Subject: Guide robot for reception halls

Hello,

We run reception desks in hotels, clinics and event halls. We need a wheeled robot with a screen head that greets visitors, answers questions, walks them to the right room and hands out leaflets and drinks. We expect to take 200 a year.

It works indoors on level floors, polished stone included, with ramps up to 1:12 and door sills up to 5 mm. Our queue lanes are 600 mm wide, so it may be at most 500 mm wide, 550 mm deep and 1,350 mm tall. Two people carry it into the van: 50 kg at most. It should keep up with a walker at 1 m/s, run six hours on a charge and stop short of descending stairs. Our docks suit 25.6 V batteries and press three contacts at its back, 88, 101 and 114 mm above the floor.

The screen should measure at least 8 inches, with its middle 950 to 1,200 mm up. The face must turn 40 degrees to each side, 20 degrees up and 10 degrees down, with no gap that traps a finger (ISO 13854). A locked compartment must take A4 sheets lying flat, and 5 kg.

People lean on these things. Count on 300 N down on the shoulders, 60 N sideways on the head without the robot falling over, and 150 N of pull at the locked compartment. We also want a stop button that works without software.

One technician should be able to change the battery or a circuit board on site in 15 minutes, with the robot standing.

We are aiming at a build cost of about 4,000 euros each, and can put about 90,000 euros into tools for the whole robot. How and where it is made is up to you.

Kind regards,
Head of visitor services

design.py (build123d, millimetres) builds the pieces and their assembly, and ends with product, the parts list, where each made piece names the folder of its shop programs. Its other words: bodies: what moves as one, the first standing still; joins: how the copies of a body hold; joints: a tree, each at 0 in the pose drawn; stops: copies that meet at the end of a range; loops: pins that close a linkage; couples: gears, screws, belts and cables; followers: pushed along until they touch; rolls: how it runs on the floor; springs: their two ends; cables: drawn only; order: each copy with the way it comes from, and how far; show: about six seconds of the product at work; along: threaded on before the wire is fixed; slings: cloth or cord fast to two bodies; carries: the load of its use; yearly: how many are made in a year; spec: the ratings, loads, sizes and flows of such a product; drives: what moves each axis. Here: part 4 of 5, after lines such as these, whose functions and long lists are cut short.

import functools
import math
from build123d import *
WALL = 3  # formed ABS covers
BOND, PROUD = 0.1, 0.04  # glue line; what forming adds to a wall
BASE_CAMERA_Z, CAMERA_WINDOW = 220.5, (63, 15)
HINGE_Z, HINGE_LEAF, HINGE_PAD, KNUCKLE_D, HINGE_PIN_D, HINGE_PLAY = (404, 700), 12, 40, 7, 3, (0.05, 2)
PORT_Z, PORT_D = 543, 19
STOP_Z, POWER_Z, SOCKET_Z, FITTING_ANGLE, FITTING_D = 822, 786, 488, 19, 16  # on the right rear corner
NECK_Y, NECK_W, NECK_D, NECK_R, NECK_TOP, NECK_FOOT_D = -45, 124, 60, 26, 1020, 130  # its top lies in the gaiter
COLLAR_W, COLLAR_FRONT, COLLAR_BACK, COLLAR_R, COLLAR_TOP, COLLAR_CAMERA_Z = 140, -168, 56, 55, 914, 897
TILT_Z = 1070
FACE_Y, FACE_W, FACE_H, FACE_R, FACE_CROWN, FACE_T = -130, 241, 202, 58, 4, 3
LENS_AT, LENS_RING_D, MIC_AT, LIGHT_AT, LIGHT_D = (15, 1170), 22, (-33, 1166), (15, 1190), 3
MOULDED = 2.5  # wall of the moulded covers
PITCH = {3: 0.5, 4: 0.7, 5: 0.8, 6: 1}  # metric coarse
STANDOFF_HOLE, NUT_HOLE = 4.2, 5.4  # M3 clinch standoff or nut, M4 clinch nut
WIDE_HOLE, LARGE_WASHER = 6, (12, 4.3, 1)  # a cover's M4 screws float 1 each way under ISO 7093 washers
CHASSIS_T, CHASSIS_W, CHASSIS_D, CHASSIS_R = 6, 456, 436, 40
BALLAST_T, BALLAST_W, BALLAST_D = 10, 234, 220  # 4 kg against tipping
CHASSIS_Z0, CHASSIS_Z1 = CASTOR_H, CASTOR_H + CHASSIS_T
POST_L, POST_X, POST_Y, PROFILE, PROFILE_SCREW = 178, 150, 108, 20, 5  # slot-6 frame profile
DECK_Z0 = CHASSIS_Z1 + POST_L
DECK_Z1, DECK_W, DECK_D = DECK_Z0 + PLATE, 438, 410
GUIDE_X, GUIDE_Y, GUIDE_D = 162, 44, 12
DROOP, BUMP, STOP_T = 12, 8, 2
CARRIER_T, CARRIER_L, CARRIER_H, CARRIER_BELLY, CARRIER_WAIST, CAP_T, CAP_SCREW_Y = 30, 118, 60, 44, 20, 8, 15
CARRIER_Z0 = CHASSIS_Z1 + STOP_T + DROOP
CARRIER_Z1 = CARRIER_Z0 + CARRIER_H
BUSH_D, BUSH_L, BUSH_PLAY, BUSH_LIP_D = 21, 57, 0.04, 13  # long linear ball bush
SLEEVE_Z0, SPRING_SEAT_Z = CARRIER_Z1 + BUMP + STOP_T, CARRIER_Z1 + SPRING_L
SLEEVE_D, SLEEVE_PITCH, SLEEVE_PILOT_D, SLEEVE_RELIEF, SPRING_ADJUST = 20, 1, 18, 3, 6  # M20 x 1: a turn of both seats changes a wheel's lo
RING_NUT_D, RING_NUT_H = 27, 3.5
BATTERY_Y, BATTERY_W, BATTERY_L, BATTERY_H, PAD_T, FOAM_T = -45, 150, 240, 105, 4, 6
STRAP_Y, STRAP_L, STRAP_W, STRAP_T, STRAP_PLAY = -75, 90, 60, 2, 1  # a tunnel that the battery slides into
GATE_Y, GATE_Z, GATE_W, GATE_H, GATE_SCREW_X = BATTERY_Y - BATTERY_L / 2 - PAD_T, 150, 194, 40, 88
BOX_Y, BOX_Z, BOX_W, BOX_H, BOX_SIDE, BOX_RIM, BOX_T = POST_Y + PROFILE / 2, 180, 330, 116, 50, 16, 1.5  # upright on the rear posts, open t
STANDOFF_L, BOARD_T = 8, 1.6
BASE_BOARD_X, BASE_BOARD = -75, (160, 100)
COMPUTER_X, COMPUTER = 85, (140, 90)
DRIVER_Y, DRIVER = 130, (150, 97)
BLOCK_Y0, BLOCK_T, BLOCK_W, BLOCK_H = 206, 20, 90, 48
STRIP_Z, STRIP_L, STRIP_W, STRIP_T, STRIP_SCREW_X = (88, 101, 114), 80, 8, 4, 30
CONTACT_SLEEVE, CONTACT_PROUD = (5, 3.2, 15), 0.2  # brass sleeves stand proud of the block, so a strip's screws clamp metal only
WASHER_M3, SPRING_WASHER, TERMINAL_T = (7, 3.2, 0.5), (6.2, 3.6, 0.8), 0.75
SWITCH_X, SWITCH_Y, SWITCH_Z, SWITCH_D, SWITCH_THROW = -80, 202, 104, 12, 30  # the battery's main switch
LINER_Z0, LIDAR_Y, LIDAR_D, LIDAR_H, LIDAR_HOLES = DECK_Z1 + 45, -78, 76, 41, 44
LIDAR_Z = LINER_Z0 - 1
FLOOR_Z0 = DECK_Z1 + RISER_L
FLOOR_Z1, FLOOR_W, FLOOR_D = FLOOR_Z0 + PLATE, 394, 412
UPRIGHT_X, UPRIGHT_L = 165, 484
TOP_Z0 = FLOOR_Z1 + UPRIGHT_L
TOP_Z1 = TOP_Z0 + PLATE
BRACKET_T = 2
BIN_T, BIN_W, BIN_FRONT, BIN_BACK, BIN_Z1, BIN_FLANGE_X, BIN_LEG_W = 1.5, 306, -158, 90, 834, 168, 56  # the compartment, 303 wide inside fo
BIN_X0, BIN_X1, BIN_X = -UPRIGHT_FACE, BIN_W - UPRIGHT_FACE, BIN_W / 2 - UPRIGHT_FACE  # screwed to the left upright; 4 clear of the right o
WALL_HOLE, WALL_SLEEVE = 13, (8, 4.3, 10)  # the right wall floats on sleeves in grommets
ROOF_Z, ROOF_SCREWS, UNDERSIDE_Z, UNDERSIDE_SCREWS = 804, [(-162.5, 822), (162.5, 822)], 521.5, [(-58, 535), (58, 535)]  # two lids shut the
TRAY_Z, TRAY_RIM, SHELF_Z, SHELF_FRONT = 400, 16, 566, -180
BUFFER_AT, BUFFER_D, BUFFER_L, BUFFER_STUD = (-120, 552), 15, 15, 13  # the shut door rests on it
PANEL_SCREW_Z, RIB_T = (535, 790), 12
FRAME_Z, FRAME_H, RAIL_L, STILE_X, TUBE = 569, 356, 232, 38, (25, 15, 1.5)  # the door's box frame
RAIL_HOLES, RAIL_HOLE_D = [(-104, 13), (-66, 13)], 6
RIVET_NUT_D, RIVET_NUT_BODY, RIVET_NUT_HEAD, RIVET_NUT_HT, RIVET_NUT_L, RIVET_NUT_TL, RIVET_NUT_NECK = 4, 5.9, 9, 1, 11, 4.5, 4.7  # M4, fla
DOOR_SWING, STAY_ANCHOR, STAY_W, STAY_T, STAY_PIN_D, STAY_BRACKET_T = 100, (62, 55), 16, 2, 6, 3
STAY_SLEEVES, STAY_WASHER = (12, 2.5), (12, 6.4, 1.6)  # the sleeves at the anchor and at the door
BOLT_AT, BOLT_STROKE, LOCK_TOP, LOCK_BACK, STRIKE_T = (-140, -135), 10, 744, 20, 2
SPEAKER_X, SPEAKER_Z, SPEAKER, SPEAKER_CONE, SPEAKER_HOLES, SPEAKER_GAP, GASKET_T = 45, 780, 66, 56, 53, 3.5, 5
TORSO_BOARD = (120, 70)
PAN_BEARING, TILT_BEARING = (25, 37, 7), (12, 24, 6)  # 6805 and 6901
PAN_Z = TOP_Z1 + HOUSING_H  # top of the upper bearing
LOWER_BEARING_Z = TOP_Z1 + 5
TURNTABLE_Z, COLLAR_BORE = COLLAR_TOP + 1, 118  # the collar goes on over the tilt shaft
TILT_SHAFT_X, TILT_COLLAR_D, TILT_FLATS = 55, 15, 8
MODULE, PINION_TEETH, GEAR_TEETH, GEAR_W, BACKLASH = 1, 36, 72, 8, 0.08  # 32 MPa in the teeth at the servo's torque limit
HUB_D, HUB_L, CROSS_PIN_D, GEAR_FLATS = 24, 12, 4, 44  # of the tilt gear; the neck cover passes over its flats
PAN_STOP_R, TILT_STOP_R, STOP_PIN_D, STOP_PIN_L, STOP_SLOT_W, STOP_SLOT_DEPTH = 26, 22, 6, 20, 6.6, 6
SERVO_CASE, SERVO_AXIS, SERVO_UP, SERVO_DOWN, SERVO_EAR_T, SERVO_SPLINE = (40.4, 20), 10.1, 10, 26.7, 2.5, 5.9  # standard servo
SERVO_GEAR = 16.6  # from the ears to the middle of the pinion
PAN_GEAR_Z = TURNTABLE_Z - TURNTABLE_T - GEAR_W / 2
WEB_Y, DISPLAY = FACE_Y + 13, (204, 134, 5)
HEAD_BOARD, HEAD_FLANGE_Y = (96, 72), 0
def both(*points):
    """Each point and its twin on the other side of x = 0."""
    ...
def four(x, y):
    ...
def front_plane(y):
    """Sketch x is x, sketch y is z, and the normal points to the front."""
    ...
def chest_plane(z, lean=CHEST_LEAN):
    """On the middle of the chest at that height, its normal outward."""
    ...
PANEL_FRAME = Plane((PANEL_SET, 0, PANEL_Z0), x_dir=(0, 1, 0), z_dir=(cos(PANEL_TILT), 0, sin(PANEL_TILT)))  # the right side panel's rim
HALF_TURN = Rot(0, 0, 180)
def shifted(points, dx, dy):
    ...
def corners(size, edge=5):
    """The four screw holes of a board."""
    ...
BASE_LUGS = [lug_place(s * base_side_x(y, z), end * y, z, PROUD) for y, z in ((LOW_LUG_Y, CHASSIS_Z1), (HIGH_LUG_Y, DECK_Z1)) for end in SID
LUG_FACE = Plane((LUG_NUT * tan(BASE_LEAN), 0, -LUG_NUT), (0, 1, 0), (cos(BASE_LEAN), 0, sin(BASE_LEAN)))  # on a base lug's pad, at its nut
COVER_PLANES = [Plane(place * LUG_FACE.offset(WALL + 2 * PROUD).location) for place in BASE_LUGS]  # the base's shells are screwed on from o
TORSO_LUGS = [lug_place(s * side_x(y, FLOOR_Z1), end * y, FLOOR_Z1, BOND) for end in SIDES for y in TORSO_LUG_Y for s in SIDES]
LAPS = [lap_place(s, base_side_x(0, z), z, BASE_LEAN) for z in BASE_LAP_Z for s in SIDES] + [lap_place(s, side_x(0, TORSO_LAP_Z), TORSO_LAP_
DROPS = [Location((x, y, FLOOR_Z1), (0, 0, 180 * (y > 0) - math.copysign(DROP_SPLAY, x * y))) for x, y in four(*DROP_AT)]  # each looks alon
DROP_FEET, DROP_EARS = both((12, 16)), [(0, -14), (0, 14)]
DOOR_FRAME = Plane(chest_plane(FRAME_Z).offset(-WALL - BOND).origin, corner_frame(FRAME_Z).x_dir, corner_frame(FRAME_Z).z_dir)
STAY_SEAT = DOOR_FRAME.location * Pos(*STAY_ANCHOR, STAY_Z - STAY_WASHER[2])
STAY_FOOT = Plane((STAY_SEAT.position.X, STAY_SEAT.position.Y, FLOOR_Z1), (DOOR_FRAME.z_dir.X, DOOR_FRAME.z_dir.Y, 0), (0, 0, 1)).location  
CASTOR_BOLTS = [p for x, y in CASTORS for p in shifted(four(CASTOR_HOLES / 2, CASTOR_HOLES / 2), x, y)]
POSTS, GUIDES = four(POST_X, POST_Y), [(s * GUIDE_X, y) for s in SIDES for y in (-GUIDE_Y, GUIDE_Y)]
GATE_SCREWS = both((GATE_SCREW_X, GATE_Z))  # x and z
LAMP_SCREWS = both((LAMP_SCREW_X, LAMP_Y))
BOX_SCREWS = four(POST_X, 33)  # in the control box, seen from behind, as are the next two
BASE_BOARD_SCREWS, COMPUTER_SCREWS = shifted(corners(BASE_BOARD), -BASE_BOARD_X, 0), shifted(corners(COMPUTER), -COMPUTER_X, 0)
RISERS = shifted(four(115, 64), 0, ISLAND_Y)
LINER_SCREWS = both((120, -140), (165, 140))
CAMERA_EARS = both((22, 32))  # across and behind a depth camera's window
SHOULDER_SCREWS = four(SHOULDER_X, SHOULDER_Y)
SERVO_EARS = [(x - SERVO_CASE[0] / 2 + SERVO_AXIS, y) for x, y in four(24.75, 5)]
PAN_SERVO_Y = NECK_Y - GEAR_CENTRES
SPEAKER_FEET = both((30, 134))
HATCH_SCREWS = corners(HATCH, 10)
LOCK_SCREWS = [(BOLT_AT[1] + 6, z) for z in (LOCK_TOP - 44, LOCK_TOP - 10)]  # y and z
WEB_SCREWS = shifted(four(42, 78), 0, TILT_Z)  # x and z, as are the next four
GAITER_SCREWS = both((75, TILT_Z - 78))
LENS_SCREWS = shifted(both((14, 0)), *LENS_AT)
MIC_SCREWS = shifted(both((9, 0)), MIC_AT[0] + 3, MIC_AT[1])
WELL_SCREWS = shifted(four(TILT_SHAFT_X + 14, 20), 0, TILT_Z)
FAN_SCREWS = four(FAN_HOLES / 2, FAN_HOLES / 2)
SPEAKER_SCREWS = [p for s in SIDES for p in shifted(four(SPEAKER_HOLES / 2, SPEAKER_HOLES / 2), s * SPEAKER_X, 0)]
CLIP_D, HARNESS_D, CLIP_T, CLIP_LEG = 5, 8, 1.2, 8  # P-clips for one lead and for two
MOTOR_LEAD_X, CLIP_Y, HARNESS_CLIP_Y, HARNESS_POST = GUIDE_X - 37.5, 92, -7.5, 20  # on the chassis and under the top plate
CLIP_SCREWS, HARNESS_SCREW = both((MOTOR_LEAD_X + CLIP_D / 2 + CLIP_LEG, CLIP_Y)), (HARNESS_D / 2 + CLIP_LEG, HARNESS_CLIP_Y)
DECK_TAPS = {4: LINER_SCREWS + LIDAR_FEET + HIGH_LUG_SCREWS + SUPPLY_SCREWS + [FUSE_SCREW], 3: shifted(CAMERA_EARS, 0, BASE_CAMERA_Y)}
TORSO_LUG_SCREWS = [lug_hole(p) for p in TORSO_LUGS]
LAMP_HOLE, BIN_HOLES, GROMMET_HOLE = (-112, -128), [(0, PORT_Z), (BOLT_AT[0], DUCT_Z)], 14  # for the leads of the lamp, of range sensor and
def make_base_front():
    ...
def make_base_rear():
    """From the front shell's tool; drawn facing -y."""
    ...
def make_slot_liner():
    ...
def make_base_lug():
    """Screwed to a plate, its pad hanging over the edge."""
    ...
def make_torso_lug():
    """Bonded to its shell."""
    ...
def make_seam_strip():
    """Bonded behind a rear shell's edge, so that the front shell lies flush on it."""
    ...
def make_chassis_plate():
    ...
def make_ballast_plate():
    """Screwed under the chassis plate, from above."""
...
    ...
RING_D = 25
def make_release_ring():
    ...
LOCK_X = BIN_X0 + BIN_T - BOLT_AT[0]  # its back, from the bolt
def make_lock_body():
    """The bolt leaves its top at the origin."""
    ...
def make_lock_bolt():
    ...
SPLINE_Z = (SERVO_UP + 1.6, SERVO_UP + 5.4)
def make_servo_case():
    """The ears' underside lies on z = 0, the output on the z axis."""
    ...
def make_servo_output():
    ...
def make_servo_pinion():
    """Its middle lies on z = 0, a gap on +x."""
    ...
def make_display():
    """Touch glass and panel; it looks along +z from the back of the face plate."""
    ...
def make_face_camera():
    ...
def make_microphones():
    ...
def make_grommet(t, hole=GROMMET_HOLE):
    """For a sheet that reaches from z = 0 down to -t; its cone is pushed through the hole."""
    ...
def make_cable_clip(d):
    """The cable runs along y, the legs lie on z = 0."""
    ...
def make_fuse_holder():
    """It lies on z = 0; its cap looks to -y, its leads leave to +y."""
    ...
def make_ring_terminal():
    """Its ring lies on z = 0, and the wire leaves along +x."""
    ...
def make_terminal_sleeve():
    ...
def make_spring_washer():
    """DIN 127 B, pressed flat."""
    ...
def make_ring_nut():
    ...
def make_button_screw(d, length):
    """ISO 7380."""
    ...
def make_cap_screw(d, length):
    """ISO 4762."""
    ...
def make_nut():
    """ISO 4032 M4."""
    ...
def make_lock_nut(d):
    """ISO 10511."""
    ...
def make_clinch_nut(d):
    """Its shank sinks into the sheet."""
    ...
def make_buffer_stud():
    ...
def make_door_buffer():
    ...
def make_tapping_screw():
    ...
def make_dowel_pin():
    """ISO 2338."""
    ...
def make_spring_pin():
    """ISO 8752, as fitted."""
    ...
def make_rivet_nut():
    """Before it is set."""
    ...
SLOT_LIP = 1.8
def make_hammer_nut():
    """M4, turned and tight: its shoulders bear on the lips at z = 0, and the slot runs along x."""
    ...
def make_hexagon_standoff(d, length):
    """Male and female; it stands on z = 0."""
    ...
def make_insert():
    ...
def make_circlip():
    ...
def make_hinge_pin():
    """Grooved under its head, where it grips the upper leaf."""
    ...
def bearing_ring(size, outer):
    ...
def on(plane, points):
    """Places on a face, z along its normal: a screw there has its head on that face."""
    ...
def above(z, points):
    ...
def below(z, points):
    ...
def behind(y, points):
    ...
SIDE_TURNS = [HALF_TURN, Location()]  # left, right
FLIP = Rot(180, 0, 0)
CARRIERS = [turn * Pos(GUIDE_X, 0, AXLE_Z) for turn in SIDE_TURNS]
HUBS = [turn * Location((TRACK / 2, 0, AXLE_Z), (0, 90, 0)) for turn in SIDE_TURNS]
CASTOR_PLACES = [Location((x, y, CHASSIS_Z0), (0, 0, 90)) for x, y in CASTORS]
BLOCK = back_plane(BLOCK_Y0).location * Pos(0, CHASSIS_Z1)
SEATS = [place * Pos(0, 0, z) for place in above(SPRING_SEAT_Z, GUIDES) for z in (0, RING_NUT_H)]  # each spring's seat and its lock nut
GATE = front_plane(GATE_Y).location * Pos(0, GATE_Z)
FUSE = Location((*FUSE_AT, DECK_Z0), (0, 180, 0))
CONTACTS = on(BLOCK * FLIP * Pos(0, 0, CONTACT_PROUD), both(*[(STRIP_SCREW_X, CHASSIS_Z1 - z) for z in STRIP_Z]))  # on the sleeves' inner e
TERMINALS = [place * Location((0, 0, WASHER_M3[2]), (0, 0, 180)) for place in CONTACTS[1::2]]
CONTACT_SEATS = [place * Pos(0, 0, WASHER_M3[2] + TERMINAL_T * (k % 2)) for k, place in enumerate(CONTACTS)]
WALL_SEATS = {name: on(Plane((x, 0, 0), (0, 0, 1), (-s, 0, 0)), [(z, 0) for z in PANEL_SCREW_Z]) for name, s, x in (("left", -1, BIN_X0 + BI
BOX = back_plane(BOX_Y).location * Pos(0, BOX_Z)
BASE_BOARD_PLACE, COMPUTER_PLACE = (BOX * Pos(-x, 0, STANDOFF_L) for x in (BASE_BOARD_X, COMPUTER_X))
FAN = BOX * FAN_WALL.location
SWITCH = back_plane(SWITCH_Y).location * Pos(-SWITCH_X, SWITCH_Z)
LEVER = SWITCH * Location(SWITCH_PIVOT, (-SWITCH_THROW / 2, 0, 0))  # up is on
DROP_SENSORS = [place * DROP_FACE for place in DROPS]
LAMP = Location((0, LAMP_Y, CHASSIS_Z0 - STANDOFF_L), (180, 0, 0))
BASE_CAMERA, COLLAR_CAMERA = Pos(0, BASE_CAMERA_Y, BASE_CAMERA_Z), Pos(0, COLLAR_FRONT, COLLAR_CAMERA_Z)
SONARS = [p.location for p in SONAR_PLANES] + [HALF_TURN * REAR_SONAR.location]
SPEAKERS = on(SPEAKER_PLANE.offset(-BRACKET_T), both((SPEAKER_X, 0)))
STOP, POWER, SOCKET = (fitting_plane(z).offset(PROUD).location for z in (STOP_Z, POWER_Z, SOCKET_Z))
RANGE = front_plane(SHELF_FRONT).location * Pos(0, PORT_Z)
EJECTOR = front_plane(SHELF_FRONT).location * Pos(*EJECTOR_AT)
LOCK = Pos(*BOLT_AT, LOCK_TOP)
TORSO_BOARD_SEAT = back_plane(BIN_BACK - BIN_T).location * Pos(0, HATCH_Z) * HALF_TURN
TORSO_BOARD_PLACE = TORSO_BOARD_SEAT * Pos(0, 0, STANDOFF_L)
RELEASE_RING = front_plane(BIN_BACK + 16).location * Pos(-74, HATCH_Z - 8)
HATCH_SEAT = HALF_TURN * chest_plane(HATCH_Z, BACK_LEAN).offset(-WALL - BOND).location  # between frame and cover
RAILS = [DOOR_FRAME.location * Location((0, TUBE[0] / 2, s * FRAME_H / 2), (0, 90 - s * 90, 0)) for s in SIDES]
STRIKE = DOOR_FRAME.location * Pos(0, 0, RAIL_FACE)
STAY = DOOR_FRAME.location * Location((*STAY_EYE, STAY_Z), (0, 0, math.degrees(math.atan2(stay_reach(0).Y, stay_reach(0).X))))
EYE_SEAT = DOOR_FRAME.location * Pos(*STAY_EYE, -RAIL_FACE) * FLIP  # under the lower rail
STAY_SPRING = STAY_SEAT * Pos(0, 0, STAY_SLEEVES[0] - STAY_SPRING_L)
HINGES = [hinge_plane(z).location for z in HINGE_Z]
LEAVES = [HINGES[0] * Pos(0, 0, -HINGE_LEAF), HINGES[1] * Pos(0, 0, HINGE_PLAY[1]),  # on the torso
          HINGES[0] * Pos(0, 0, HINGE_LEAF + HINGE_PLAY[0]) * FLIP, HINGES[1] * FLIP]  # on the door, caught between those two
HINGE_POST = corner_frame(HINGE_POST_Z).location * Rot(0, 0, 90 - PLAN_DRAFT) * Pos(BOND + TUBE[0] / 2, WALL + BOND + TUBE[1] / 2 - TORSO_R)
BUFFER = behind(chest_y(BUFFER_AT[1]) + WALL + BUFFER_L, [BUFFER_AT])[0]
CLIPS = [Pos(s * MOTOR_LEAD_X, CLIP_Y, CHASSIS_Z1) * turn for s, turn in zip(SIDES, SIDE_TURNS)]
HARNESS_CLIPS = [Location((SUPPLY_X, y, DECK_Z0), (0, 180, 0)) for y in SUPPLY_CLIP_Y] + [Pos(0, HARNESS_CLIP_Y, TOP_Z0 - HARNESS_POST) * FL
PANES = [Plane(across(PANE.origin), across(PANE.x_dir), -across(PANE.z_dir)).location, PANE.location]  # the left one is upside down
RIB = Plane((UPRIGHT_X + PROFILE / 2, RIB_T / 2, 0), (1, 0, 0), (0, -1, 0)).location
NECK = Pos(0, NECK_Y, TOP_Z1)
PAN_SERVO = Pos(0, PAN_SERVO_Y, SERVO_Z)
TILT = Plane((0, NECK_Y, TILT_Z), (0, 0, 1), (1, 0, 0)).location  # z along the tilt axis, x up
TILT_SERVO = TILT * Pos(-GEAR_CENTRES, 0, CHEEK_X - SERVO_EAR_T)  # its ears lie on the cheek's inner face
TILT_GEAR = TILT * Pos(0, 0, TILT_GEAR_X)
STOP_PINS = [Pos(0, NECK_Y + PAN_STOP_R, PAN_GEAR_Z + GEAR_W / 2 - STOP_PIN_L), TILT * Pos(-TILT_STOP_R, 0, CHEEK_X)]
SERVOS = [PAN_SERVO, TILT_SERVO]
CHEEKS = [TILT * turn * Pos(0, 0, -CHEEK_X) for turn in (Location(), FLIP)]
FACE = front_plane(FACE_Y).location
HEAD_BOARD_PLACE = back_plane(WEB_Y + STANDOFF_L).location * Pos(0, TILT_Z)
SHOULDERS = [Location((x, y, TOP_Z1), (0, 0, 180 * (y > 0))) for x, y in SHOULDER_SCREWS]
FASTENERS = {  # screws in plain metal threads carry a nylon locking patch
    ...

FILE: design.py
    "Screw M3x6": {
        "base board": on(BASE_BOARD_PLACE * Pos(0, 0, BOARD_T), corners(BASE_BOARD)), "computer": on(COMPUTER_PLACE * Pos(0, 0, BOARD_T), corners(COMPUTER)),
        "lamp": below(CHASSIS_Z0 - STANDOFF_L - BOARD_T, LAMP_SCREWS), "lidar": below(LIDAR_Z - BRACKET_T, shifted(four(LIDAR_HOLES / 2, LIDAR_HOLES / 2), 0, LIDAR_Y)),
        "torso board": on(TORSO_BOARD_PLACE * Pos(0, 0, BOARD_T), corners(TORSO_BOARD)), "head board": on(HEAD_BOARD_PLACE * Pos(0, 0, BOARD_T), corners(HEAD_BOARD)),
        "roof": on(front_plane(BIN_FRONT - BIN_T - WASHER_M3[2]), ROOF_SCREWS), "underside": on(front_plane(SHELF_FRONT - BIN_T - WASHER_M3[2]), UNDERSIDE_SCREWS),
        "pan pinion": [PAN_SERVO * Pos(0, 0, SERVO_GEAR + 0.8)], "tilt pinion": [TILT_SERVO * Pos(0, 0, SERVO_GEAR + 0.8)]},
    "Screw M3x8": {"camera": below(BASE_CAMERA_Z + CAMERA_H / 2 - 3.5, DECK_TAPS[3]), "neck cover": above(TURNTABLE_Z + MOULDED, shifted(NECK_SCREWS, 0, NECK_Y))},
    "Screw M3x10": {"pan": on(PAN_SERVO * Pos(0, 0, SERVO_EAR_T + 0.5), SERVO_EARS), "tilt": on(TILT_SERVO * FLIP * Pos(0, 0, 0.5), SERVO_EARS),
                    **{f"drop {k}": on(place * Pos(0, 0, 2), DROP_EARS) for k, place in enumerate(DROP_SENSORS, 1)}},
    "Screw M3x16": {"fan": on(FAN * Pos(0, 0, 10), FAN_SCREWS)},
    "Screw M3x20": {"strip": [place * Pos(0, 0, SPRING_WASHER[2]) for place in CONTACT_SEATS]},
    "Spring washer": {"strip": CONTACT_SEATS},
    "Brass washer": {"strip": CONTACTS},
    "Tapping screw": {
        "collar camera": below(COLLAR_CAMERA_Z + CAMERA_H / 2 - 3.5, shifted(CAMERA_EARS, 0, COLLAR_FRONT)), "web": behind(WEB_Y + BRACKET_T, WEB_SCREWS),
        "lens": behind(LENS_BOARD_Y + BOARD_T, LENS_SCREWS), "microphones": behind(MIC_BOARD_Y + BOARD_T, MIC_SCREWS), "gaiter": behind(WEB_Y + BRACKET_T, GAITER_SCREWS)},
    "Washer M3": {"pan": on(PAN_SERVO * Pos(0, 0, SERVO_EAR_T), SERVO_EARS), "tilt": on(TILT_SERVO * FLIP, SERVO_EARS),
                  "roof": on(front_plane(BIN_FRONT - BIN_T), ROOF_SCREWS), "underside": on(front_plane(SHELF_FRONT - BIN_T), UNDERSIDE_SCREWS)},
    "Large washer": {"torso lug": above(FLOOR_Z1 + BRACKET_T, TORSO_LUG_SCREWS), "shoulder": below(TOP_Z0, SHOULDER_SCREWS),
                     "eye": [EYE_SEAT * Pos(0, 0, STAY_SLEEVES[1])], "anchor": [STAY_SEAT * Pos(0, 0, STAY_SLEEVES[0])], **WALL_SEATS},
    "Cover washer": {"base": [plane.location for plane in COVER_PLANES]},
    "Lock nut M6": {"castor": above(CHASSIS_Z1, CASTOR_BOLTS)},
    "Rivet nut": {"strike": on(STRIKE * Pos(0, 0, -RIVET_NUT_HT), RAIL_HOLES), "eye": [EYE_SEAT * Pos(0, 0, -RIVET_NUT_HT)]},
    "Lock nut M3": {"fan": on(FAN * Pos(0, 0, -BOX_T) * FLIP, FAN_SCREWS), "pan": on(PAN_SERVO * Pos(0, 0, -BRACKET_T) * FLIP, SERVO_EARS),
                    **{f"drop {k}": on(place * FLIP * Pos(0, 0, BRACKET_T), DROP_EARS) for k, place in enumerate(DROP_SENSORS, 1)}},
    "Nut M4": {"before": on(front_plane(SHELF_FRONT), [BUFFER_AT]), "behind": behind(SHELF_FRONT + BIN_T, [BUFFER_AT])},
    "Hammer nut": {"box": [place * Rot(0, 0, 90) for place in on(BOX * Pos(0, 0, -SLOT_LIP), BOX_SCREWS)]},
    "Clinch nut": {  # by the sheet that holds them
        "Speaker bracket-1": on(SPEAKER_PLANE, SPEAKER_SCREWS) + below(TOP_Z0 - BRACKET_T, SPEAKER_FEET), "Battery strap-1": behind(GATE_Y + STRAP_T, GATE_SCREWS),
        "Head bracket-1": on(front_plane(HEAD_FLANGE_Y - BRACKET_T), WELL_SCREWS), "Hatch frame-1": on(HATCH_SEAT * FLIP * Pos(0, 0, BRACKET_T), HATCH_SCREWS),
        **{f"Shoulder bracket-{k}": above(TOP_Z1 + BRACKET_T, [at]) for k, at in enumerate(SHOULDER_SCREWS, 1)},
        **{f"Base lug-{k}": [place * LUG_FACE.offset(-BRACKET_T).location * FLIP] for k, place in enumerate(BASE_LUGS, 1)}},
    "Clinch nut M3": {"Compartment-1": behind(BIN_FRONT + BIN_T, ROOF_SCREWS), "Shelf-1": behind(SHELF_FRONT + BIN_T, UNDERSIDE_SCREWS)},
    "Clinch standoff": {"box": on(BOX, BASE_BOARD_SCREWS + COMPUTER_SCREWS), "head": behind(WEB_Y, shifted(corners(HEAD_BOARD), 0, TILT_Z)), "torso": on(TORSO_BOARD_SEAT, corners(TORSO_BOARD))},
    "Standoff M3x8": {"lamp": below(CHASSIS_Z0, LAMP_SCREWS)},
    "Standoff M3x25": {"camera": below(DECK_Z0, DECK_TAPS[3])},
    "Standoff M4x20": {"harness": below(TOP_Z0, [HARNESS_SCREW])},
    "Standoff M4x45": {"liner": above(DECK_Z1, LINER_SCREWS)},
}


def places(piece):
    return [place for group in FASTENERS[piece].values() for place in group]


def fasteners(piece, *groups):
    """The names of a fastener's copies in these groups."""
    owners = [name for name, group in FASTENERS[piece].items() for _ in group]
    return [f"{piece}-{k + 1}" for k, name in enumerate(owners) if name in groups]


def copies(piece, *numbers):
    return [f"{piece}-{k}" for k in numbers]


def at_each(spots, piece):
    return [spot * piece for spot in spots]


if __name__ == "__main__":
    assembly = Compound(children=[
        Pos(0, 0, CHASSIS_Z0) * make_chassis_plate(),  # Chassis plate-1
        Pos(0, 0, CHASSIS_Z0 - BALLAST_T) * make_ballast_plate(),  # Ballast plate-1
        *at_each(CASTOR_PLACES, make_castor_plate()),  # Castor plate
        *at_each(CASTOR_PLACES, make_castor_fork()),  # Castor fork
        *at_each(CASTOR_PLACES, make_castor_wheel()),  # Castor wheel
        *at_each(CARRIERS, make_wheel_carrier()),  # Wheel carrier
        *at_each(above(CARRIER_Z0, GUIDES), ring(BUSH_D, GUIDE_D + 0.04, BUSH_L)),  # Guide bush
        *at_each(HUBS, make_hub_stator()),  # Hub motor stator
        *at_each(HUBS, make_hub_rotor()),  # Hub motor rotor
        *at_each(HUBS, make_tyre()),  # Tyre
        *at_each(above(CAP_Z - CAP_T, both((GUIDE_X, 0))), make_axle_cap()),  # Axle cap
        *at_each(above(CHASSIS_Z1, GUIDES), make_guide_post()),  # Guide post
        *at_each(above(CARRIER_Z1, GUIDES), make_wheel_spring()),  # Wheel spring
        *at_each(above(SLEEVE_Z0, GUIDES), make_spring_sleeve()),  # Spring sleeve
        *at_each(SEATS, make_ring_nut()),  # Ring nut
        *at_each(above(CHASSIS_Z1, GUIDES) + above(CARRIER_Z1 + BUMP, GUIDES), make_stop_washer()),  # Stop washer
        *at_each(above(CHASSIS_Z1, POSTS), make_base_post()),  # Base post
        Pos(0, BATTERY_Y, CHASSIS_Z1) * make_battery(),  # Battery-1
        GATE * make_battery_gate(),  # Battery gate-1
        GATE * FLIP * make_battery_pad(),  # Battery pad-1
        Pos(0, STRAP_Y, CHASSIS_Z1) * make_battery_strap(),  # Battery strap-1
        FUSE * make_fuse_holder(),  # Fuse holder-1
        Pos(0, DRIVER_Y, CHASSIS_Z1) * make_motor_controller(),  # Motor controller-1
        Pos(SWITCH_X, SWITCH_Y, CHASSIS_Z1) * make_switch_bracket(),  # Switch bracket-1
        SWITCH * make_switch_body(),  # Main switch body-1
        LEVER * make_switch_lever(),  # Main switch lever-1
        SWITCH * make_panel_nut(SWITCH_D),  # Panel nut M12-1
        LAMP * make_lamp_board(),  # Lamp board-1
        Pos(*LAMP_HOLE, CHASSIS_Z1) * make_grommet(CHASSIS_T),  # Chassis grommet-1
        BLOCK * make_contact_block(),  # Contact block-1
        *at_each([BLOCK * Pos(0, z - CHASSIS_Z1, BLOCK_T - GROOVE) for z in STRIP_Z], make_charging_strip()),  # Charging strip
        *at_each([place * FLIP for place in CONTACTS], ring(*CONTACT_SLEEVE)),  # Contact sleeve
        *at_each(TERMINALS, make_ring_terminal()),  # Ring terminal
        *at_each(TERMINALS, make_terminal_sleeve()),  # Terminal sleeve
        BOX * make_control_box(),  # Control box-1
        BASE_BOARD_PLACE * make_base_board(),  # Base board-1
        COMPUTER_PLACE * make_navigation_computer(),  # Navigation computer-1
        FAN * make_fan(),  # Fan-1
        *at_each(CLIPS, make_cable_clip(CLIP_D)),  # Cable clip
        *at_each(HARNESS_CLIPS, make_cable_clip(HARNESS_D)),  # Harness clip
        Pos(0, 0, DECK_Z0) * make_deck_plate(),  # Deck plate-1
        Pos(0, LIDAR_Y, DECK_Z1) * make_lidar_bracket(),  # Lidar bracket-1
        Pos(0, LIDAR_Y, LIDAR_Z) * make_lidar(),  # Lidar-1
        *at_each([BASE_CAMERA, COLLAR_CAMERA], make_depth_camera()),  # Depth camera
        *at_each(above(DECK_Z1, RISERS), make_riser()),  # Riser
        make_base_front(),  # Base front-1
        HALF_TURN * make_base_rear(),  # Base rear-1
        *at_each(BASE_LUGS, make_base_lug()),  # Base lug
        *at_each(LAPS, make_seam_strip()),  # Seam strip
        *at_each(SONARS, make_sonar()),  # Ultrasonic sensor
        make_slot_liner(),  # Slot liner-1
        Pos(0, 0, FLOOR_Z0) * make_floor_plate(),  # Floor plate-1
        *at_each(DROPS, make_drop_bracket()),  # Drop bracket
        *at_each(DROP_SENSORS, make_drop_sensor()),  # Drop sensor
        *at_each(above(FLOOR_Z1, both((UPRIGHT_X, 0))), make_upright()),  # Upright
        Pos(0, 0, TOP_Z0) * make_top_plate(),  # Top plate-1
        make_speaker_bracket(),  # Speaker bracket-1
        *at_each(SPEAKERS, make_speaker()),  # Speaker
        *at_each(on(SPEAKER_PLANE, both((SPEAKER_X, 0))), make_speaker_gasket()),  # Speaker gasket
        TORSO_BOARD_PLACE * make_torso_board(),  # Torso board-1
        make_torso_front(),  # Torso front-1
        HALF_TURN * make_torso_rear(),  # Torso rear-1
        HATCH_SEAT * Pos(0, 0, -BRACKET_T) * make_hatch_frame(),  # Hatch frame-1
        HATCH_SEAT * make_hatch_cover(),  # Hatch cover-1
        *at_each(TORSO_LUGS, make_torso_lug()),  # Torso lug
        *at_each(SHOULDERS, make_shoulder_bracket()),  # Shoulder bracket
        STOP * make_stop_body(),  # Stop button body-1
        STOP * make_stop_head(),  # Stop button head-1
        POWER * make_power_button(),  # Power button-1
        SOCKET * make_charge_socket(),  # Charge socket-1
        *at_each([place * Pos(0, 0, -WALL - PROUD - 0.78) * FLIP for place in (STOP, POWER, SOCKET)] + [EJECTOR * Pos(0, 0, -BIN_T) * FLIP], make_panel_nut(FITTING_D)),  # Panel nut M16
        make_compartment(),  # Compartment-1
        make_compartment_floor(),  # Compartment floor-1
        make_shelf(),  # Shelf-1
        make_shelf_underside(),  # Shelf underside-1
        make_compartment_roof(),  # Compartment roof-1
        make_lock_duct(),  # Lock duct-1
        *at_each(on(Plane.YZ.offset(BIN_X1), [(0, z) for z in PANEL_SCREW_Z]), make_grommet(BIN_T, WALL_HOLE)),  # Wall grommet
        *at_each([place * FLIP for place in WALL_SEATS["right"]], ring(*WALL_SLEEVE)),  # Wall sleeve
        *at_each(behind(BIN_BACK, BIN_HOLES), make_grommet(BIN_T)),  # Compartment grommet
        BUFFER * make_door_buffer(),  # Door buffer-1
        BUFFER * make_buffer_stud(),  # Buffer stud-1
        RANGE * make_range_sensor(),  # Range sensor-1
        RANGE * Pos(0, 0, -BIN_T) * FLIP * make_panel_nut(RANGE_D),  # Panel nut M18-1
        EJECTOR * make_ejector_body(),  # Ejector body-1
        EJECTOR * make_ejector_plunger(),  # Ejector plunger-1
        LOCK * make_lock_body(),  # Lock body-1
        LOCK * make_lock_bolt(),  # Lock bolt-1
        RELEASE_RING * make_release_ring(),  # Release ring-1
        *at_each([turn * PANEL_FRAME.location for turn in SIDE_TURNS], make_side_panel()),  # Side panel

        *at_each([turn * RIB for turn in SIDE_TURNS], make_panel_rib()),  # Panel rib
        *at_each([turn * Location((UPRIGHT_X + PROFILE / 2, 0, z), (0, -90, 0)) for turn in SIDE_TURNS for z in PANEL_SCREW_Z], make_insert()),  # Insert M4
        CHEST.location * make_door(),  # Door-1
        *at_each(PANES, make_pocket_window()),  # Pocket window
        chest_plane(PORT_Z).offset(BOND).location * make_port_bezel(),  # Port bezel-1
        *at_each(RAILS, make_door_rail()),  # Door rail
        *at_each(on(DOOR_FRAME, both((STILE_X, TUBE[1] / 2))), make_door_stile()),  # Door stile
        STRIKE * make_strike(),  # Strike-1
        STAY * make_door_stay(),  # Door stay-1
        STAY_FOOT * make_stay_bracket(),  # Stay bracket-1
        STAY_SEAT * ring(STAY_PIN_D, 4.2, STAY_SLEEVES[0]),  # Anchor sleeve-1
        EYE_SEAT * ring(STAY_PIN_D, 4.2, STAY_SLEEVES[1]),  # Eye sleeve-1
        *at_each([STAY_SEAT * Pos(0, 0, z) for z in (0, STAY_WASHER[2] + STAY_T)], ring(*STAY_WASHER)),  # Friction washer
        STAY_SPRING * make_stay_spring(),  # Stay spring-1
        *at_each(LEAVES, make_hinge_leaf()),  # Hinge leaf
        HINGE_POST * make_hinge_post(),  # Hinge post-1
        *at_each([h * Pos(0, 0, HINGE_LEAF + play) for h, play in zip(HINGES, HINGE_PLAY)], make_hinge_pin()),  # Hinge pin
        make_collar(),  # Collar-1
        NECK * make_neck_housing(),  # Neck housing-1
        *at_each([Pos(0, NECK_Y, z) for z in (LOWER_BEARING_Z, PAN_Z - PAN_BEARING[2])], bearing_ring(PAN_BEARING, True)),  # Pan bearing outer
        *at_each([Pos(0, NECK_Y, z) for z in (LOWER_BEARING_Z, PAN_Z - PAN_BEARING[2])], bearing_ring(PAN_BEARING, False)),  # Pan bearing inner
        NECK * make_neck_shaft(),  # Neck shaft-1
        Pos(0, NECK_Y, LOWER_BEARING_Z - 1.25) * make_circlip(),  # Circlip-1
        Pos(0, PAN_SERVO_Y, TOP_Z0 - BRACKET_T) * make_servo_bracket(),  # Servo bracket-1
        *at_each(SERVOS, make_servo_case()),  # Servo case
        *at_each(SERVOS, make_servo_output()),  # Servo output
        *at_each([s * Pos(0, 0, SERVO_GEAR) for s in SERVOS], make_servo_pinion()),  # Servo pinion
        Pos(0, NECK_Y, PAN_GEAR_Z) * make_pan_gear(),  # Pan gear-1
        TILT_GEAR * make_tilt_gear(),  # Tilt gear-1
        TILT_GEAR * Location((0, -HUB_D / 2, CROSS_PIN_Z), (90, 0, 90)) * make_spring_pin(),  # Spring pin-1
        *at_each(STOP_PINS, make_dowel_pin()),  # Stop pin
        CHEEKS[0] * make_idler_cheek(),  # Idler cheek-1
        CHEEKS[1] * make_neck_cheek(),  # Neck cheek-1
        *at_each([c * FLIP for c in CHEEKS], bearing_ring(TILT_BEARING, True)),  # Tilt bearing outer
        *at_each([c * FLIP for c in CHEEKS], bearing_ring(TILT_BEARING, False)),  # Tilt bearing inner
        TILT * make_tilt_shaft(),  # Tilt shaft-1
        Pos(0, NECK_Y, TURNTABLE_Z) * make_neck_cover(),  # Neck cover-1
        make_neck_gaiter(),  # Neck gaiter-1
        make_gaiter_frame(),  # Gaiter frame-1
        make_head_bracket(),  # Head bracket-1
        *at_each([TILT * turn * Pos(0, 0, TILT_SHAFT_X + BRACKET_T) for turn in (FLIP, Location())], ring(12, 4.3, 0.8)),  # Shaft washer
        make_head_front(),  # Head front-1
        make_face_plate(),  # Face plate-1
        FACE * Pos(0, TILT_Z, -FACE_T) * make_display(),  # Display-1
        front_plane(WEB_Y).location * Pos(0, TILT_Z) * make_display_pad(),  # Display pad-1
        FACE * Pos(*LENS_AT) * make_lens_ring(),  # Lens ring-1
        FACE * Pos(*LENS_AT, -0.4) * make_lens_window(),  # Lens window-1
        front_plane(LENS_BOARD_Y).location * Pos(*LENS_AT) * make_face_camera(),  # Face camera-1
        front_plane(MIC_BOARD_Y).location * Pos(MIC_AT[0] + 3, MIC_AT[1]) * make_microphones(),  # Microphones-1
        HEAD_BOARD_PLACE * make_interface_computer(),  # Interface computer-1
        make_head_back(),  # Head back-1
        *at_each([plane.location for plane in EAR_PLANES], make_ear()),  # Ear
        *at_each(places("Screw M6x14"), make_button_screw(6, 14)),  # Screw M6x14
        *at_each(places("Screw M6x20"), make_button_screw(6, 20)),  # Screw M6x20
        *at_each(places("Screw M5x16"), make_button_screw(5, 16)),  # Screw M5x16
        *at_each(places("Screw M4x6"), make_button_screw(4, 6)),  # Screw M4x6
        *at_each(places("Screw M4x8"), make_button_screw(4, 8)),  # Screw M4x8
        *at_each(places("Screw M4x10"), make_button_screw(4, 10)),  # Screw M4x10
        *at_each(places("Screw M4x12"), make_button_screw(4, 12)),  # Screw M4x12
        *at_each(places("Screw M4x14"), make_button_screw(4, 14)),  # Screw M4x14
        *at_each(places("Screw M4x16"), make_button_screw(4, 16)),  # Screw M4x16
        *at_each(places("Screw M4x30"), make_button_screw(4, 30)),  # Screw M4x30
        *at_each(places("Screw M4x40"), make_button_screw(4, 40)),  # Screw M4x40
        *at_each(places("Cover screw"), make_button_screw(4, 10)),  # Cover screw
        *at_each(places("Screw M3x6"), make_button_screw(3, 6)),  # Screw M3x6
        *at_each(places("Screw M3x8"), make_button_screw(3, 8)),  # Screw M3x8
        *at_each(places("Screw M3x10"), make_button_screw(3, 10)),  # Screw M3x10
        *at_each(places("Screw M3x16"), make_button_screw(3, 16)),  # Screw M3x16
        *at_each(places("Screw M3x20"), make_button_screw(3, 20)),  # Screw M3x20
        *at_each(places("Cap screw M6x20"), make_cap_screw(6, 20)),  # Cap screw M6x20
        *at_each(places("Cap screw M4x25"), make_cap_screw(4, 25)),  # Cap screw M4x25
        *at_each(places("Tapping screw"), make_tapping_screw()),  # Tapping screw
        *at_each(places("Washer M3"), ring(*WASHER_M3)),  # Washer M3
        *at_each(places("Brass washer"), ring(*WASHER_M3)),  # Brass washer
        *at_each(places("Spring washer"), make_spring_washer()),  # Spring washer
        *at_each(places("Large washer"), ring(*LARGE_WASHER)),  # Large washer
        *at_each(places("Cover washer"), ring(*LARGE_WASHER)),  # Cover washer
        *at_each(places("Lock nut M6"), make_lock_nut(6)),  # Lock nut M6
        *at_each(places("Lock nut M3"), make_lock_nut(3)),  # Lock nut M3
        *at_each(places("Nut M4"), make_nut()),  # Nut M4
        *at_each(places("Rivet nut"), make_rivet_nut()),  # Rivet nut
        *at_each(places("Hammer nut"), make_hammer_nut()),  # Hammer nut
        *at_each(places("Clinch nut"), make_clinch_nut(4)),  # Clinch nut
        *at_each(places("Clinch nut M3"), make_clinch_nut(3)),  # Clinch nut M3
        *at_each(places("Clinch standoff"), ring(STANDOFF_HOLE, 3, STANDOFF_L)),  # Clinch standoff
        *at_each(places("Standoff M3x8"), make_hexagon_standoff(3, STANDOFF_L)),  # Standoff M3x8
        *at_each(places("Standoff M3x25"), make_hexagon_standoff(3, 25)),  # Standoff M3x25
        *at_each(places("Standoff M4x20"), make_hexagon_standoff(4, HARNESS_POST)),  # Standoff M4x20
        *at_each(places("Standoff M4x45"), make_hexagon_standoff(4, 45)),  # Standoff M4x45
    ])


# ---------------------------------------------------------------- the product
def made(name, material, finish, **more):
    return {name: {"folder": name.lower().replace(" ", "_"), "material": material, "finish": finish, **more}}


def bought(name, what, material, finish, grams, *threads, **more):
    return {name: {"bought": what, "material": material, "finish": finish, "grams": grams, **({"threads": list(threads)} if threads else {}), **more}}


def thread(d, start, end, male=False, pitch=None):
    return {"male": male, "d": d, "pitch": pitch or PITCH[d], "from": list(start), "to": list(end)}


def standoff(d, length, grams):
    inside, outside = thread(d, (0, 0, length), (0, 0, length - min(length - 1, 2.5 * d))), thread(d, (0, 0, -2 * d), (0, 0, 0), True)
    return bought(f"Standoff M{d}x{length}", f"male-female hexagon standoff M{d} x {length} + {2 * d}, brass", "brass", "brass", grams, inside, outside)


def panel_thread(d, length):
    return thread(d, (0, 0, -length), (0, 0, -0.5), True, 1)


WHITE, BLACK, GRAPHITE = "white paint", "#121214 paint", "#23272a paint"
SHEET, ALLOY, STEEL = "aluminium 5052-H32", "aluminium 6061-T6", "steel DC01"
HUB_MOTOR = "hub motor 5.5 inch, 24 V 100 W brushless, 3 N m rated, 8 N m peak, Hall sensors and 1024-line encoder"
CASTOR = "swivel castor, top plate 60 x 60, 50 x 20 rubber, 40 kg"
SERVO = "serial bus servo 7 V 2 A, 200:1 steel gears, magnetic absolute encoder, reports position and load, 3.2 N m stall, torque limit set to 2 N m"
STOP_BUTTON = "emergency stop button 16 mm, 28 mm head, twist release, 2 NC"
RUBBER_FOOT = "rubber foot with stud 15 x 15, M4 x 13, 9 kg"
SOLENOID_LOCK = "solenoid cabinet lock 12 V 0.6 A, 10 mm sprung bolt, with release cord"
EJECTOR_SWITCH = "door switch with sprung plunger, M16, 20 mm stroke, 4 to 6 N, 1 NO"
RING_TERMINAL = "crimp ring terminal M3, red, 0.5-1.5 mm2"
MAIN_SWITCH = "toggle switch for a 12 mm hole, on-off, 30 A 28 V DC"

PIECES = {
    **made("Base front", "ABS", GRAPHITE), **made("Base rear", "ABS", GRAPHITE), **made("Slot liner", "ABS", "#0c0c0d plastic"),
    **made("Torso front", "ABS", WHITE), **made("Torso rear", "ABS", WHITE), **made("Door", "ABS", WHITE), **made("Side panel", "ABS", BLACK),
    **made("Pocket window", "acrylic", "#86708f plastic"), **made("Port bezel", "ABS", "black plastic"), **made("Panel rib", "ABS", "black plastic"),
    **made("Collar", "ABS", "white plastic"), **made("Neck cover", "ABS", "white plastic"), **made("Head front", "ABS", "white plastic"),
    **made("Head back", "ABS", "white plastic"), **made("Ear", "ABS", "white plastic"), **made("Face plate", "acrylic", "#0e0e10 plastic"),
    **made("Lens ring", ALLOY, "aluminium"), **made("Lens window", "acrylic", "clear"),
    **made("Chassis plate", "mild steel S235", "black paint"), **made("Ballast plate", "mild steel S235", "black paint"), **made("Deck plate", ALLOY, "aluminium"),
    **made("Floor plate", ALLOY, "aluminium"), **made("Top plate", ALLOY, "aluminium"),
    **made("Base post", "aluminium 6063-T6", "aluminium"), **made("Upright", "aluminium 6063-T6", "aluminium"),
    **made("Guide post", "hardened shaft steel", "ground steel"), **made("Spring sleeve", ALLOY, "aluminium", threads=[thread(SLEEVE_D, (0, 0, SLEEVE_THREAD[0]), (0, 0, SLEEVE_THREAD[1]), True, SLEEVE_PITCH)]), **made("Riser", ALLOY, "aluminium"), **made("Wheel carrier", ALLOY, "aluminium"),
    **made("Axle cap", "mild steel S235", "zinc steel"), **made("Wheel spring", "spring steel", "blackened steel"), **made("Stop washer", "rubber NBR", "black rubber"),
    **made("Battery strap", STEEL, "zinc steel"), **made("Battery gate", STEEL, "zinc steel"), **made("Battery pad", "foam", "dark grey foam"), **made("Control box", STEEL, "zinc steel"),
    **made("Lidar bracket", SHEET, "aluminium"), **made("Base lug", SHEET, "aluminium"), **made("Torso lug", SHEET, "aluminium"),
    **made("Shoulder bracket", SHEET, "aluminium"), **made("Speaker bracket", SHEET, "aluminium"), **made("Servo bracket", STEEL, "zinc steel"),
    **made("Head bracket", SHEET, "aluminium"), **made("Display pad", "foam", "dark grey foam"), **made("Speaker gasket", "foam", "dark grey foam"),
    **made("Seam strip", SHEET, "black aluminium"), **made("Switch bracket", SHEET, "aluminium"), **made("Drop bracket", SHEET, "aluminium"),
    **made("Hatch cover", "ABS", WHITE), **made("Hatch frame", SHEET, "aluminium"), **made("Compartment floor", SHEET, "light grey paint"),
    **made("Door rail", "aluminium 6063-T6", "aluminium"), **made("Door stile", "aluminium 6063-T6", "aluminium"), **made("Hinge post", "aluminium 6063-T6", "aluminium"),
    **made("Door stay", "stainless steel 304", "stainless steel"), **made("Stay bracket", STEEL, "zinc steel"), **made("Stay spring", "spring steel", "blackened steel"),
    **made("Pan gear", "steel C45", "blackened steel"), **made("Tilt gear", "steel C45", "blackened steel"),
    **made("Neck gaiter", "fabric", "black fabric"), **made("Gaiter frame", SHEET, "black aluminium"),
    **made("Compartment", SHEET, "light grey paint"), **made("Shelf", SHEET, "light grey paint"), **made("Strike", STEEL, "zinc steel"),
    **made("Compartment roof", SHEET, "light grey paint"), **made("Shelf underside", SHEET, "light grey paint"), **made("Lock duct", SHEET, "light grey paint"),
    **made("Hinge leaf", ALLOY, "aluminium"), **made("Contact block", "phenolic laminate", "black plastic"), **made("Charging strip", "brass C260", "nickel"),
    **made("Neck housing", ALLOY, "aluminium"), **made("Neck shaft", ALLOY, "aluminium"), **made("Neck cheek", ALLOY, "aluminium"), **made("Idler cheek", ALLOY, "aluminium"),
    **made("Tilt shaft", "stainless steel 303", "stainless steel"),
    **made("Base board", "FR4", "green"), **made("Torso board", "FR4", "green"), **made("Lamp board", "FR4", "white"),
    **bought("Hub motor stator", HUB_MOTOR, "steel", "steel", 1250), **bought("Hub motor rotor", HUB_MOTOR, "aluminium", "black paint", 950),
    **bought("Tyre", HUB_MOTOR, "rubber", "black rubber", 290),
    **bought("Castor plate", CASTOR, "zinc steel", "zinc steel", 86), **bought("Castor fork", CASTOR, "zinc steel", "zinc steel", 93),
    **bought("Castor wheel", CASTOR, "rubber", "dark grey rubber", 33),
    **bought("Guide bush", "linear ball bush 12 x 21 x 57, long, 657 N", "bearing steel", "ground steel", 80),
    **bought("Battery", "LiFePO4 battery pack 25.6 V 20 Ah with protection board, thermistor and RS485 gauge", "plastic", "blue plastic", 4900),
    **bought("Fuse holder", "in-line blade fuse holder with cap and screw ear, 25 A 32 V fuse", "PA6", "black plastic", 16),
    **bought("Ring terminal", RING_TERMINAL, "copper, tinned", "tin", 0.42), **bought("Terminal sleeve", RING_TERMINAL, "pvc", "red plastic", 0.08),
    **bought("Contact sleeve", "spacer sleeve 3.2 x 5 x 15, brass, nickel-plated", "brass", "nickel", 1.5), **bought("Brass washer", "washer 3.2 x 7 x 0.5, brass, nickel-plated", "brass", "nickel", 0.13),
    **bought("Spring washer", "spring lock washer M3, DIN 127 B, 3.1 x 6.2 x 0.8", "zinc steel", "zinc steel", 0.11),
    **bought("Ring nut", "slotted ring or lock nut M20x1, 4 slots, 27 x 3.5", "brass", "nickel", 7.6, thread(SLEEVE_D, (0, 0, 0), (0, 0, RING_NUT_H), pitch=SLEEVE_PITCH)),
    **bought("Wall sleeve", "aluminium round spacer M4 x 10, plain, outside 8", "aluminium", "aluminium", 1),
    **bought("Wall grommet", "push-in rubber grommet for a 13 mm hole, 13 x 8, 1.5 mm panel", "rubber", "black rubber", 0.9, flexible=True),
    **bought("Motor controller", "two-channel brushless servo controller 24 V 2 x 15 A, CAN, enable input", "aluminium", "black paint", 430),
    **bought("Navigation computer", "single-board computer 12 V 15 W with heat sink and inertial sensor", "FR4", "dark green", 260),
    **bought("Interface computer", "quad-core Android board 12 V 6 W with Wi-Fi", "FR4", "dark green", 90),
    **bought("Fan", "axial fan 40 x 40 x 10, 12 V 1 W", "PBT", "black plastic", 15),
    **bought("Lidar", "360 degree scanning lidar, 25 m, 5 V 2 W", "plastic", "black plastic", 190, *[thread(3, (x, y, 0), (x, y, 7)) for x, y in four(LIDAR_HOLES / 2, LIDAR_HOLES / 2)]),
    **bought("Depth camera", "structured-light depth camera, USB 5 V 2 W", "plastic", "black plastic", 45),
    **bought("Ultrasonic sensor", "twin ultrasonic range sensor in rubber sleeves, RS485, 5 V 0.1 W", "plastic", "#15171a plastic", 18),
    **bought("Drop sensor", "time-of-flight drop sensor, 1.2 m, 5 V 0.1 W, NPN output", "plastic", "black plastic", 8),
    **bought("Range sensor", "time-of-flight presence sensor M18, 12 V 0.3 W, NPN output", "plastic", "black plastic", 25, panel_thread(RANGE_D, 28)),
    **bought("Speaker", "voice loudspeaker with square frame, 4 ohm 5 W", "steel", "black paint", 170),
    **bought("Stop button body", STOP_BUTTON, "PA6", "#e8b020 plastic", 16, panel_thread(FITTING_D, 16)), **bought("Stop button head", STOP_BUTTON, "PA6", "red plastic", 7),
    **bought("Power button", "plastic start button for a 16 mm hole, 1 NO, 24 V 1 A", "plastic", "black plastic", 12, panel_thread(FITTING_D, 15)),
    **bought("Charge socket", "GX aviation connector, 16 mm panel socket, 3 pins, 7 A", "zinc", "black paint", 12, panel_thread(FITTING_D, 12)),
    **bought("Main switch body", MAIN_SWITCH, "bakelite", "black plastic", 27, thread(SWITCH_D, (0, 0, -BRACKET_T), (0, 0, 8), True, 1)), **bought("Main switch lever", MAIN_SWITCH, "brass", "nickel", 4),
    **bought("Ejector body", EJECTOR_SWITCH, "PA6", "black plastic", 12, panel_thread(FITTING_D, 15)), **bought("Ejector plunger", EJECTOR_SWITCH, "acetal (POM)", "black plastic", 3),
    **bought("Panel nut M12", "panel nut M12 x 1", "brass", "nickel", 2, thread(SWITCH_D, (0, 0, 0), (0, 0, 4), pitch=1)),
    **bought("Panel nut M16", "panel nut M16 x 1", "brass", "nickel", 3, thread(FITTING_D, (0, 0, 0), (0, 0, 4), pitch=1)),
    **bought("Panel nut M18", "panel nut M18 x 1", "brass", "nickel", 4, thread(RANGE_D, (0, 0, 0), (0, 0, 4), pitch=1)),
    **bought("Lock body", SOLENOID_LOCK, "steel", "zinc steel", 130, *[thread(4, (LOCK_X, y - BOLT_AT[1], z - LOCK_TOP), (LOCK_X + 7, y - BOLT_AT[1], z - LOCK_TOP)) for y, z in LOCK_SCREWS]),
    **bought("Lock bolt", SOLENOID_LOCK, "steel", "steel", 15),
    **bought("Release ring", f"split ring {RING_D} mm", "steel", "nickel", 1.8),
    **bought("Anchor sleeve", f"spacer sleeve 4.2 x {STAY_PIN_D} x {STAY_SLEEVES[0]}, steel", "steel", "zinc steel", 1.4), **bought("Eye sleeve", f"spacer sleeve 4.2 x {STAY_PIN_D} x {STAY_SLEEVES[1]}, steel", "steel", "zinc steel", 0.3),
    **bought("Hammer nut", "hammer nut for profile 20, slot 6, M4, steel", "mild steel", "zinc steel", 1.2, thread(4, (0, 0, 1.3), (0, 0, -3.1))),
    **bought("Spring pin", "slotted spring pin ISO 8752 4 x 24, heavy duty, 11.24 kN", "spring steel", "blackened steel", 1.4),
    **bought("Rivet nut", "blind rivet nut M4, flat head, sheet 0.5-3, steel", "zinc steel", "zinc steel", 1.38, thread(4, (0, 0, -5.5), (0, 0, -10))),
    **bought("Hinge pin", "round-head grooved pin 3 x 24", "stainless steel", "stainless steel", 1.5),
    **bought("Servo case", SERVO, "pa6, glass-filled", "black plastic", 63.8), **bought("Servo output", SERVO, "brass", "brass", 1.2, thread(3, (0, 0, SPLINE_Z[1]), (0, 0, SPLINE_Z[1] - 6))),
    **bought("Servo pinion", f"servo spur gear, module {MODULE}, {PINION_TEETH} teeth, 25-tooth spline", "brass", "brass", 72),
    **bought("Circlip", "shaft circlip DIN 471 25 x 1.2", "spring steel", "blackened steel", 1.9, flexible=True),
    **bought("Chassis grommet", "push-in rubber grommet for a 14 mm hole, 14 x 9, 6 mm panel", "rubber", "black rubber", 1.5, flexible=True),
    **bought("Compartment grommet", "push-in rubber grommet for a 14 mm hole, 14 x 9, 1.5 mm panel", "rubber", "black rubber", 1.1, flexible=True),
    **bought("Cable clip", "nylon P-clip 5 mm, 10 wide, M4, black", "pa6", "black plastic", 0.6, flexible=True),
    **bought("Harness clip", "nylon P-clip 8 mm, 10 wide, M4, black", "pa6", "black plastic", 0.8, flexible=True),
    **bought("Door buffer", RUBBER_FOOT, "rubber", "black rubber", 2.4), **bought("Buffer stud", RUBBER_FOOT, "zinc steel", "zinc steel", 2.6, thread(4, (0, 0, 0), (0, 0, BUFFER_STUD), True)),
    **bought("Shaft washer", "large washer 4.3 x 12 x 0.8", "steel", "zinc steel", 0.6),
    **bought("Large washer", "large washer ISO 7093 M4, 4.3 x 12 x 1", "steel", "zinc steel", 0.8), **bought("Cover washer", "large washer ISO 7093 M4, 4.3 x 12 x 1, black", "steel", "blackened steel", 0.8),
    **bought("Display", "8.9-inch 1920 x 1200 LCD with bonded touch glass, 3 W", "glass", "#6fb0e8 plastic", 290),
    **bought("Face camera", "2-megapixel USB camera board with M12 lens, 5 V 0.8 W", "FR4", "black plastic", 12),
    **bought("Microphones", "microphone array board, USB 5 V 0.3 W", "FR4", "dark grey plastic", 4),
    **standoff(3, STANDOFF_L, 1.7), **standoff(3, 25, 5.5), **standoff(4, HARNESS_POST, 7), **standoff(4, 45, 16),
    **{f"{axis} bearing {part}": {"bought": f"BEARING {number}"} for axis, number in (("Pan", 6805), ("Tilt", 6901)) for part in ("outer", "inner")},
    **{name: {"bought": "ISO7380 " + name.split()[-1]} for name in FASTENERS if name.startswith("Screw")},
    **{name: {"bought": "ISO4762 " + name.split()[-1]} for name in FASTENERS if name.startswith("Cap screw")},
    "Tapping screw": {"bought": "TAPPING 2.9x9.5"}, "Stop pin": {"bought": f"ISO2338 {STOP_PIN_D}x{STOP_PIN_L}"}, "Friction washer": {"bought": "NYLON M6"},
    "Cover screw": {"bought": "ISO7380 M4x10", "finish": "blackened steel"},
    "Clinch standoff": {"bought": "STANDOFF M3x8"}, "Insert M4": {"bought": "INSERT M4x8"}, "Nut M4": {"bought": "ISO4032 M4"}, "Clinch nut": {"bought": "CLINCH M4"}, "Clinch nut M3": {"bought": "CLINCH M3"},
    "Lock nut M6": {"bought": "ISO7040 M6"}, "Lock nut M3": {"bought": "ISO10511 M3"}, "Washer M3": {"bought": "ISO7089 M3"},
}

CLINCH_NUTS = ("Clinch nut", "Clinch nut M3")
WHEEL_SIDES = (("left", 1, -1), ("right", 2, 1))
BODIES = {
    "frame": ["Chassis plate-1"],
    **{f"{side} carrier": [f"Wheel carrier-{k}", f"Hub motor stator-{k}", f"Axle cap-{k}", *copies("Guide bush", 2 * k - 1, 2 * k), *fasteners("Cap screw M6x20", side)] for side, k, _ in WHEEL_SIDES},
    **{f"{side} wheel": [f"Hub motor rotor-{k}", f"Tyre-{k}"] for side, k, _ in WHEEL_SIDES},
    **{f"castor {k}": [f"Castor fork-{k}"] for k in range(1, 5)},
    **{f"castor wheel {k}": [f"Castor wheel-{k}"] for k in range(1, 5)},
    "neck": ["Neck shaft-1", "Circlip-1", "Pan gear-1", "Neck cover-1", "Neck gaiter-1", "Servo case-2", *copies("Stop pin", 1, 2), *copies("Pan bearing inner", 1, 2), "Neck cheek-1", "Idler cheek-1",
             *copies("Tilt bearing outer", 1, 2), *fasteners("Cap screw M4x25", "cheek"), *fasteners("Screw M3x10", "tilt"), *fasteners("Washer M3", "tilt"), *fasteners("Screw M3x8", "neck cover")],
    "head": ["Head bracket-1", "Tilt shaft-1", "Tilt gear-1", "Spring pin-1", "Gaiter frame-1", "Head front-1", "Head back-1", "Face plate-1", "Display-1", "Display pad-1", "Lens ring-1", "Lens window-1",
             "Face camera-1", "Microphones-1", "Interface computer-1", *copies("Ear", 1, 2), *copies("Tilt bearing inner", 1, 2), *copies("Shaft washer", 1, 2),
             *fasteners("Screw M4x10", "tilt shaft"), *fasteners("Screw M4x8", "head back"), *fasteners("Clinch nut", "Head bracket-1"), *fasteners("Screw M3x6", "head board"), *fasteners("Clinch standoff", "head"),
             *fasteners("Tapping screw", "web", "lens", "microphones", "gaiter")],
    **{f"{axis} servo": [f"Servo output-{k}", f"Servo pinion-{k}", *fasteners("Screw M3x6", f"{axis} pinion")] for k, axis in ((1, "pan"), (2, "tilt"))},
    "door": ["Door-1", "Port bezel-1", "Strike-1", *copies("Pocket window", 1, 2), *copies("Door rail", 1, 2), *copies("Door stile", 1, 2), *copies("Hinge leaf", 3, 4), "Hinge pin-1", "Eye sleeve-1",
             *fasteners("Screw M4x14", "strike", "eye"), *fasteners("Rivet nut", "strike", "eye"), *fasteners("Large washer", "eye")],
    "stay": ["Door stay-1"],
    "ejector": ["Ejector plunger-1"],
    "switch lever": ["Main switch lever-1"],
    "bolt": ["Lock bolt-1"],
    "stop head": ["Stop button head-1"],
}


def joined(how, first, others):
    return [[other, first, how] for other in others]


JOINS = [
    *[j for _, k, _ in WHEEL_SIDES for j in joined("glue", f"Wheel carrier-{k}", copies("Guide bush", 2 * k - 1, 2 * k))],  # retaining compound
    *[j for k in range(1, 5) for j in joined("press", f"Guide post-{k}", copies("Stop washer", k, k + 4))],  # rubber, stretched on
    ["Battery pad-1", "Battery gate-1", "glue"], ["Display pad-1", "Head bracket-1", "glue"], *joined("glue", "Speaker bracket-1", copies("Speaker gasket", 1, 2)),
    *joined("press", "Control box-1", fasteners("Clinch standoff", "box")), *joined("press", "Head bracket-1", fasteners("Clinch standoff", "head")),
    *joined("press", "Compartment-1", fasteners("Clinch standoff", "torso")),
    *[j for nut in CLINCH_NUTS for sheet in FASTENERS[nut] for j in joined("press", sheet, fasteners(nut, sheet))],
    *joined("glue", "Base rear-1", copies("Seam strip", 1, 2, 3, 4)),  # methacrylate
    *joined("glue", "Base front-1", copies("Ultrasonic sensor", *range(1, 7))), ["Ultrasonic sensor-7", "Base rear-1", "glue"],  # silicone
    # Lugs, shoulder brackets and pinned hinges are bonded in a fixture that holds them at the frame's sizes.
    *joined("glue", "Torso front-1", [*copies("Torso lug", 1, 2, 3, 4), *copies("Shoulder bracket", 1, 2), *copies("Hinge leaf", 1, 2), "Hinge post-1"]),
    *joined("glue", "Hinge post-1", copies("Hinge leaf", 1, 2)),
    *joined("glue", "Torso rear-1", [*copies("Torso lug", 5, 6, 7, 8), *copies("Shoulder bracket", 3, 4), *copies("Seam strip", 5, 6), "Hatch frame-1"]),
    *joined("glue", "Door-1", ["Port bezel-1", *copies("Pocket window", 1, 2), *copies("Door rail", 1, 2), *copies("Door stile", 1, 2), *copies("Hinge leaf", 3, 4)]),
    *[j for k in (1, 2) for j in joined("weld", f"Door rail-{k}", copies("Door stile", 1, 2))],
    *joined("crimp", "Door rail-2", fasteners("Rivet nut", "strike")), *joined("crimp", "Door rail-1", fasteners("Rivet nut", "eye")),
    ["Hinge pin-1", "Hinge leaf-3", "press"], ["Hinge pin-2", "Hinge leaf-2", "press"],
    *joined("weld", "Compartment-1", ["Shelf-1", "Compartment floor-1", "Lock duct-1"]),  # spot welds through their flanges
    *[j for k in (1, 2) for j in ([f"Panel rib-{k}", f"Side panel-{k}", "glue"], *joined("press", f"Panel rib-{k}", copies("Insert M4", 2 * k - 1, 2 * k)))],  # the knurled inserts are melted in
    *joined("press", "Neck housing-1", copies("Pan bearing outer", 1, 2)), ["Tilt bearing outer-1", "Idler cheek-1", "press"], ["Tilt bearing outer-2", "Neck cheek-1", "press"],
    *joined("press", "Neck shaft-1", copies("Pan bearing inner", 1, 2)), *joined("press", "Tilt shaft-1", copies("Tilt bearing inner", 1, 2)),  # push fits, kept by shoulders and the circlip
    ["Stop pin-1", "Pan gear-1", "press"], ["Stop pin-2", "Neck cheek-1", "press"], ["Spring pin-1", "Tilt gear-1", "press"],
    *joined("glue", "Neck gaiter-1", ["Neck cover-1", "Gaiter frame-1"]),
    ["Face plate-1", "Head front-1", "glue"], *joined("glue", "Face plate-1", ["Display-1", "Lens ring-1"]), ["Lens window-1", "Lens ring-1", "glue"],
    *joined("glue", "Head back-1", copies("Ear", 1, 2)),
]


def joint(name, kind, carrier, moves, at, axis, span=None, **more):
    return {"name": name, "type": kind, "on": carrier, "moves": moves, "at": list(at), "axis": list(axis), **({"range": span} if span else {}), **more}


def axis_of(place):
    return Plane(place).z_dir
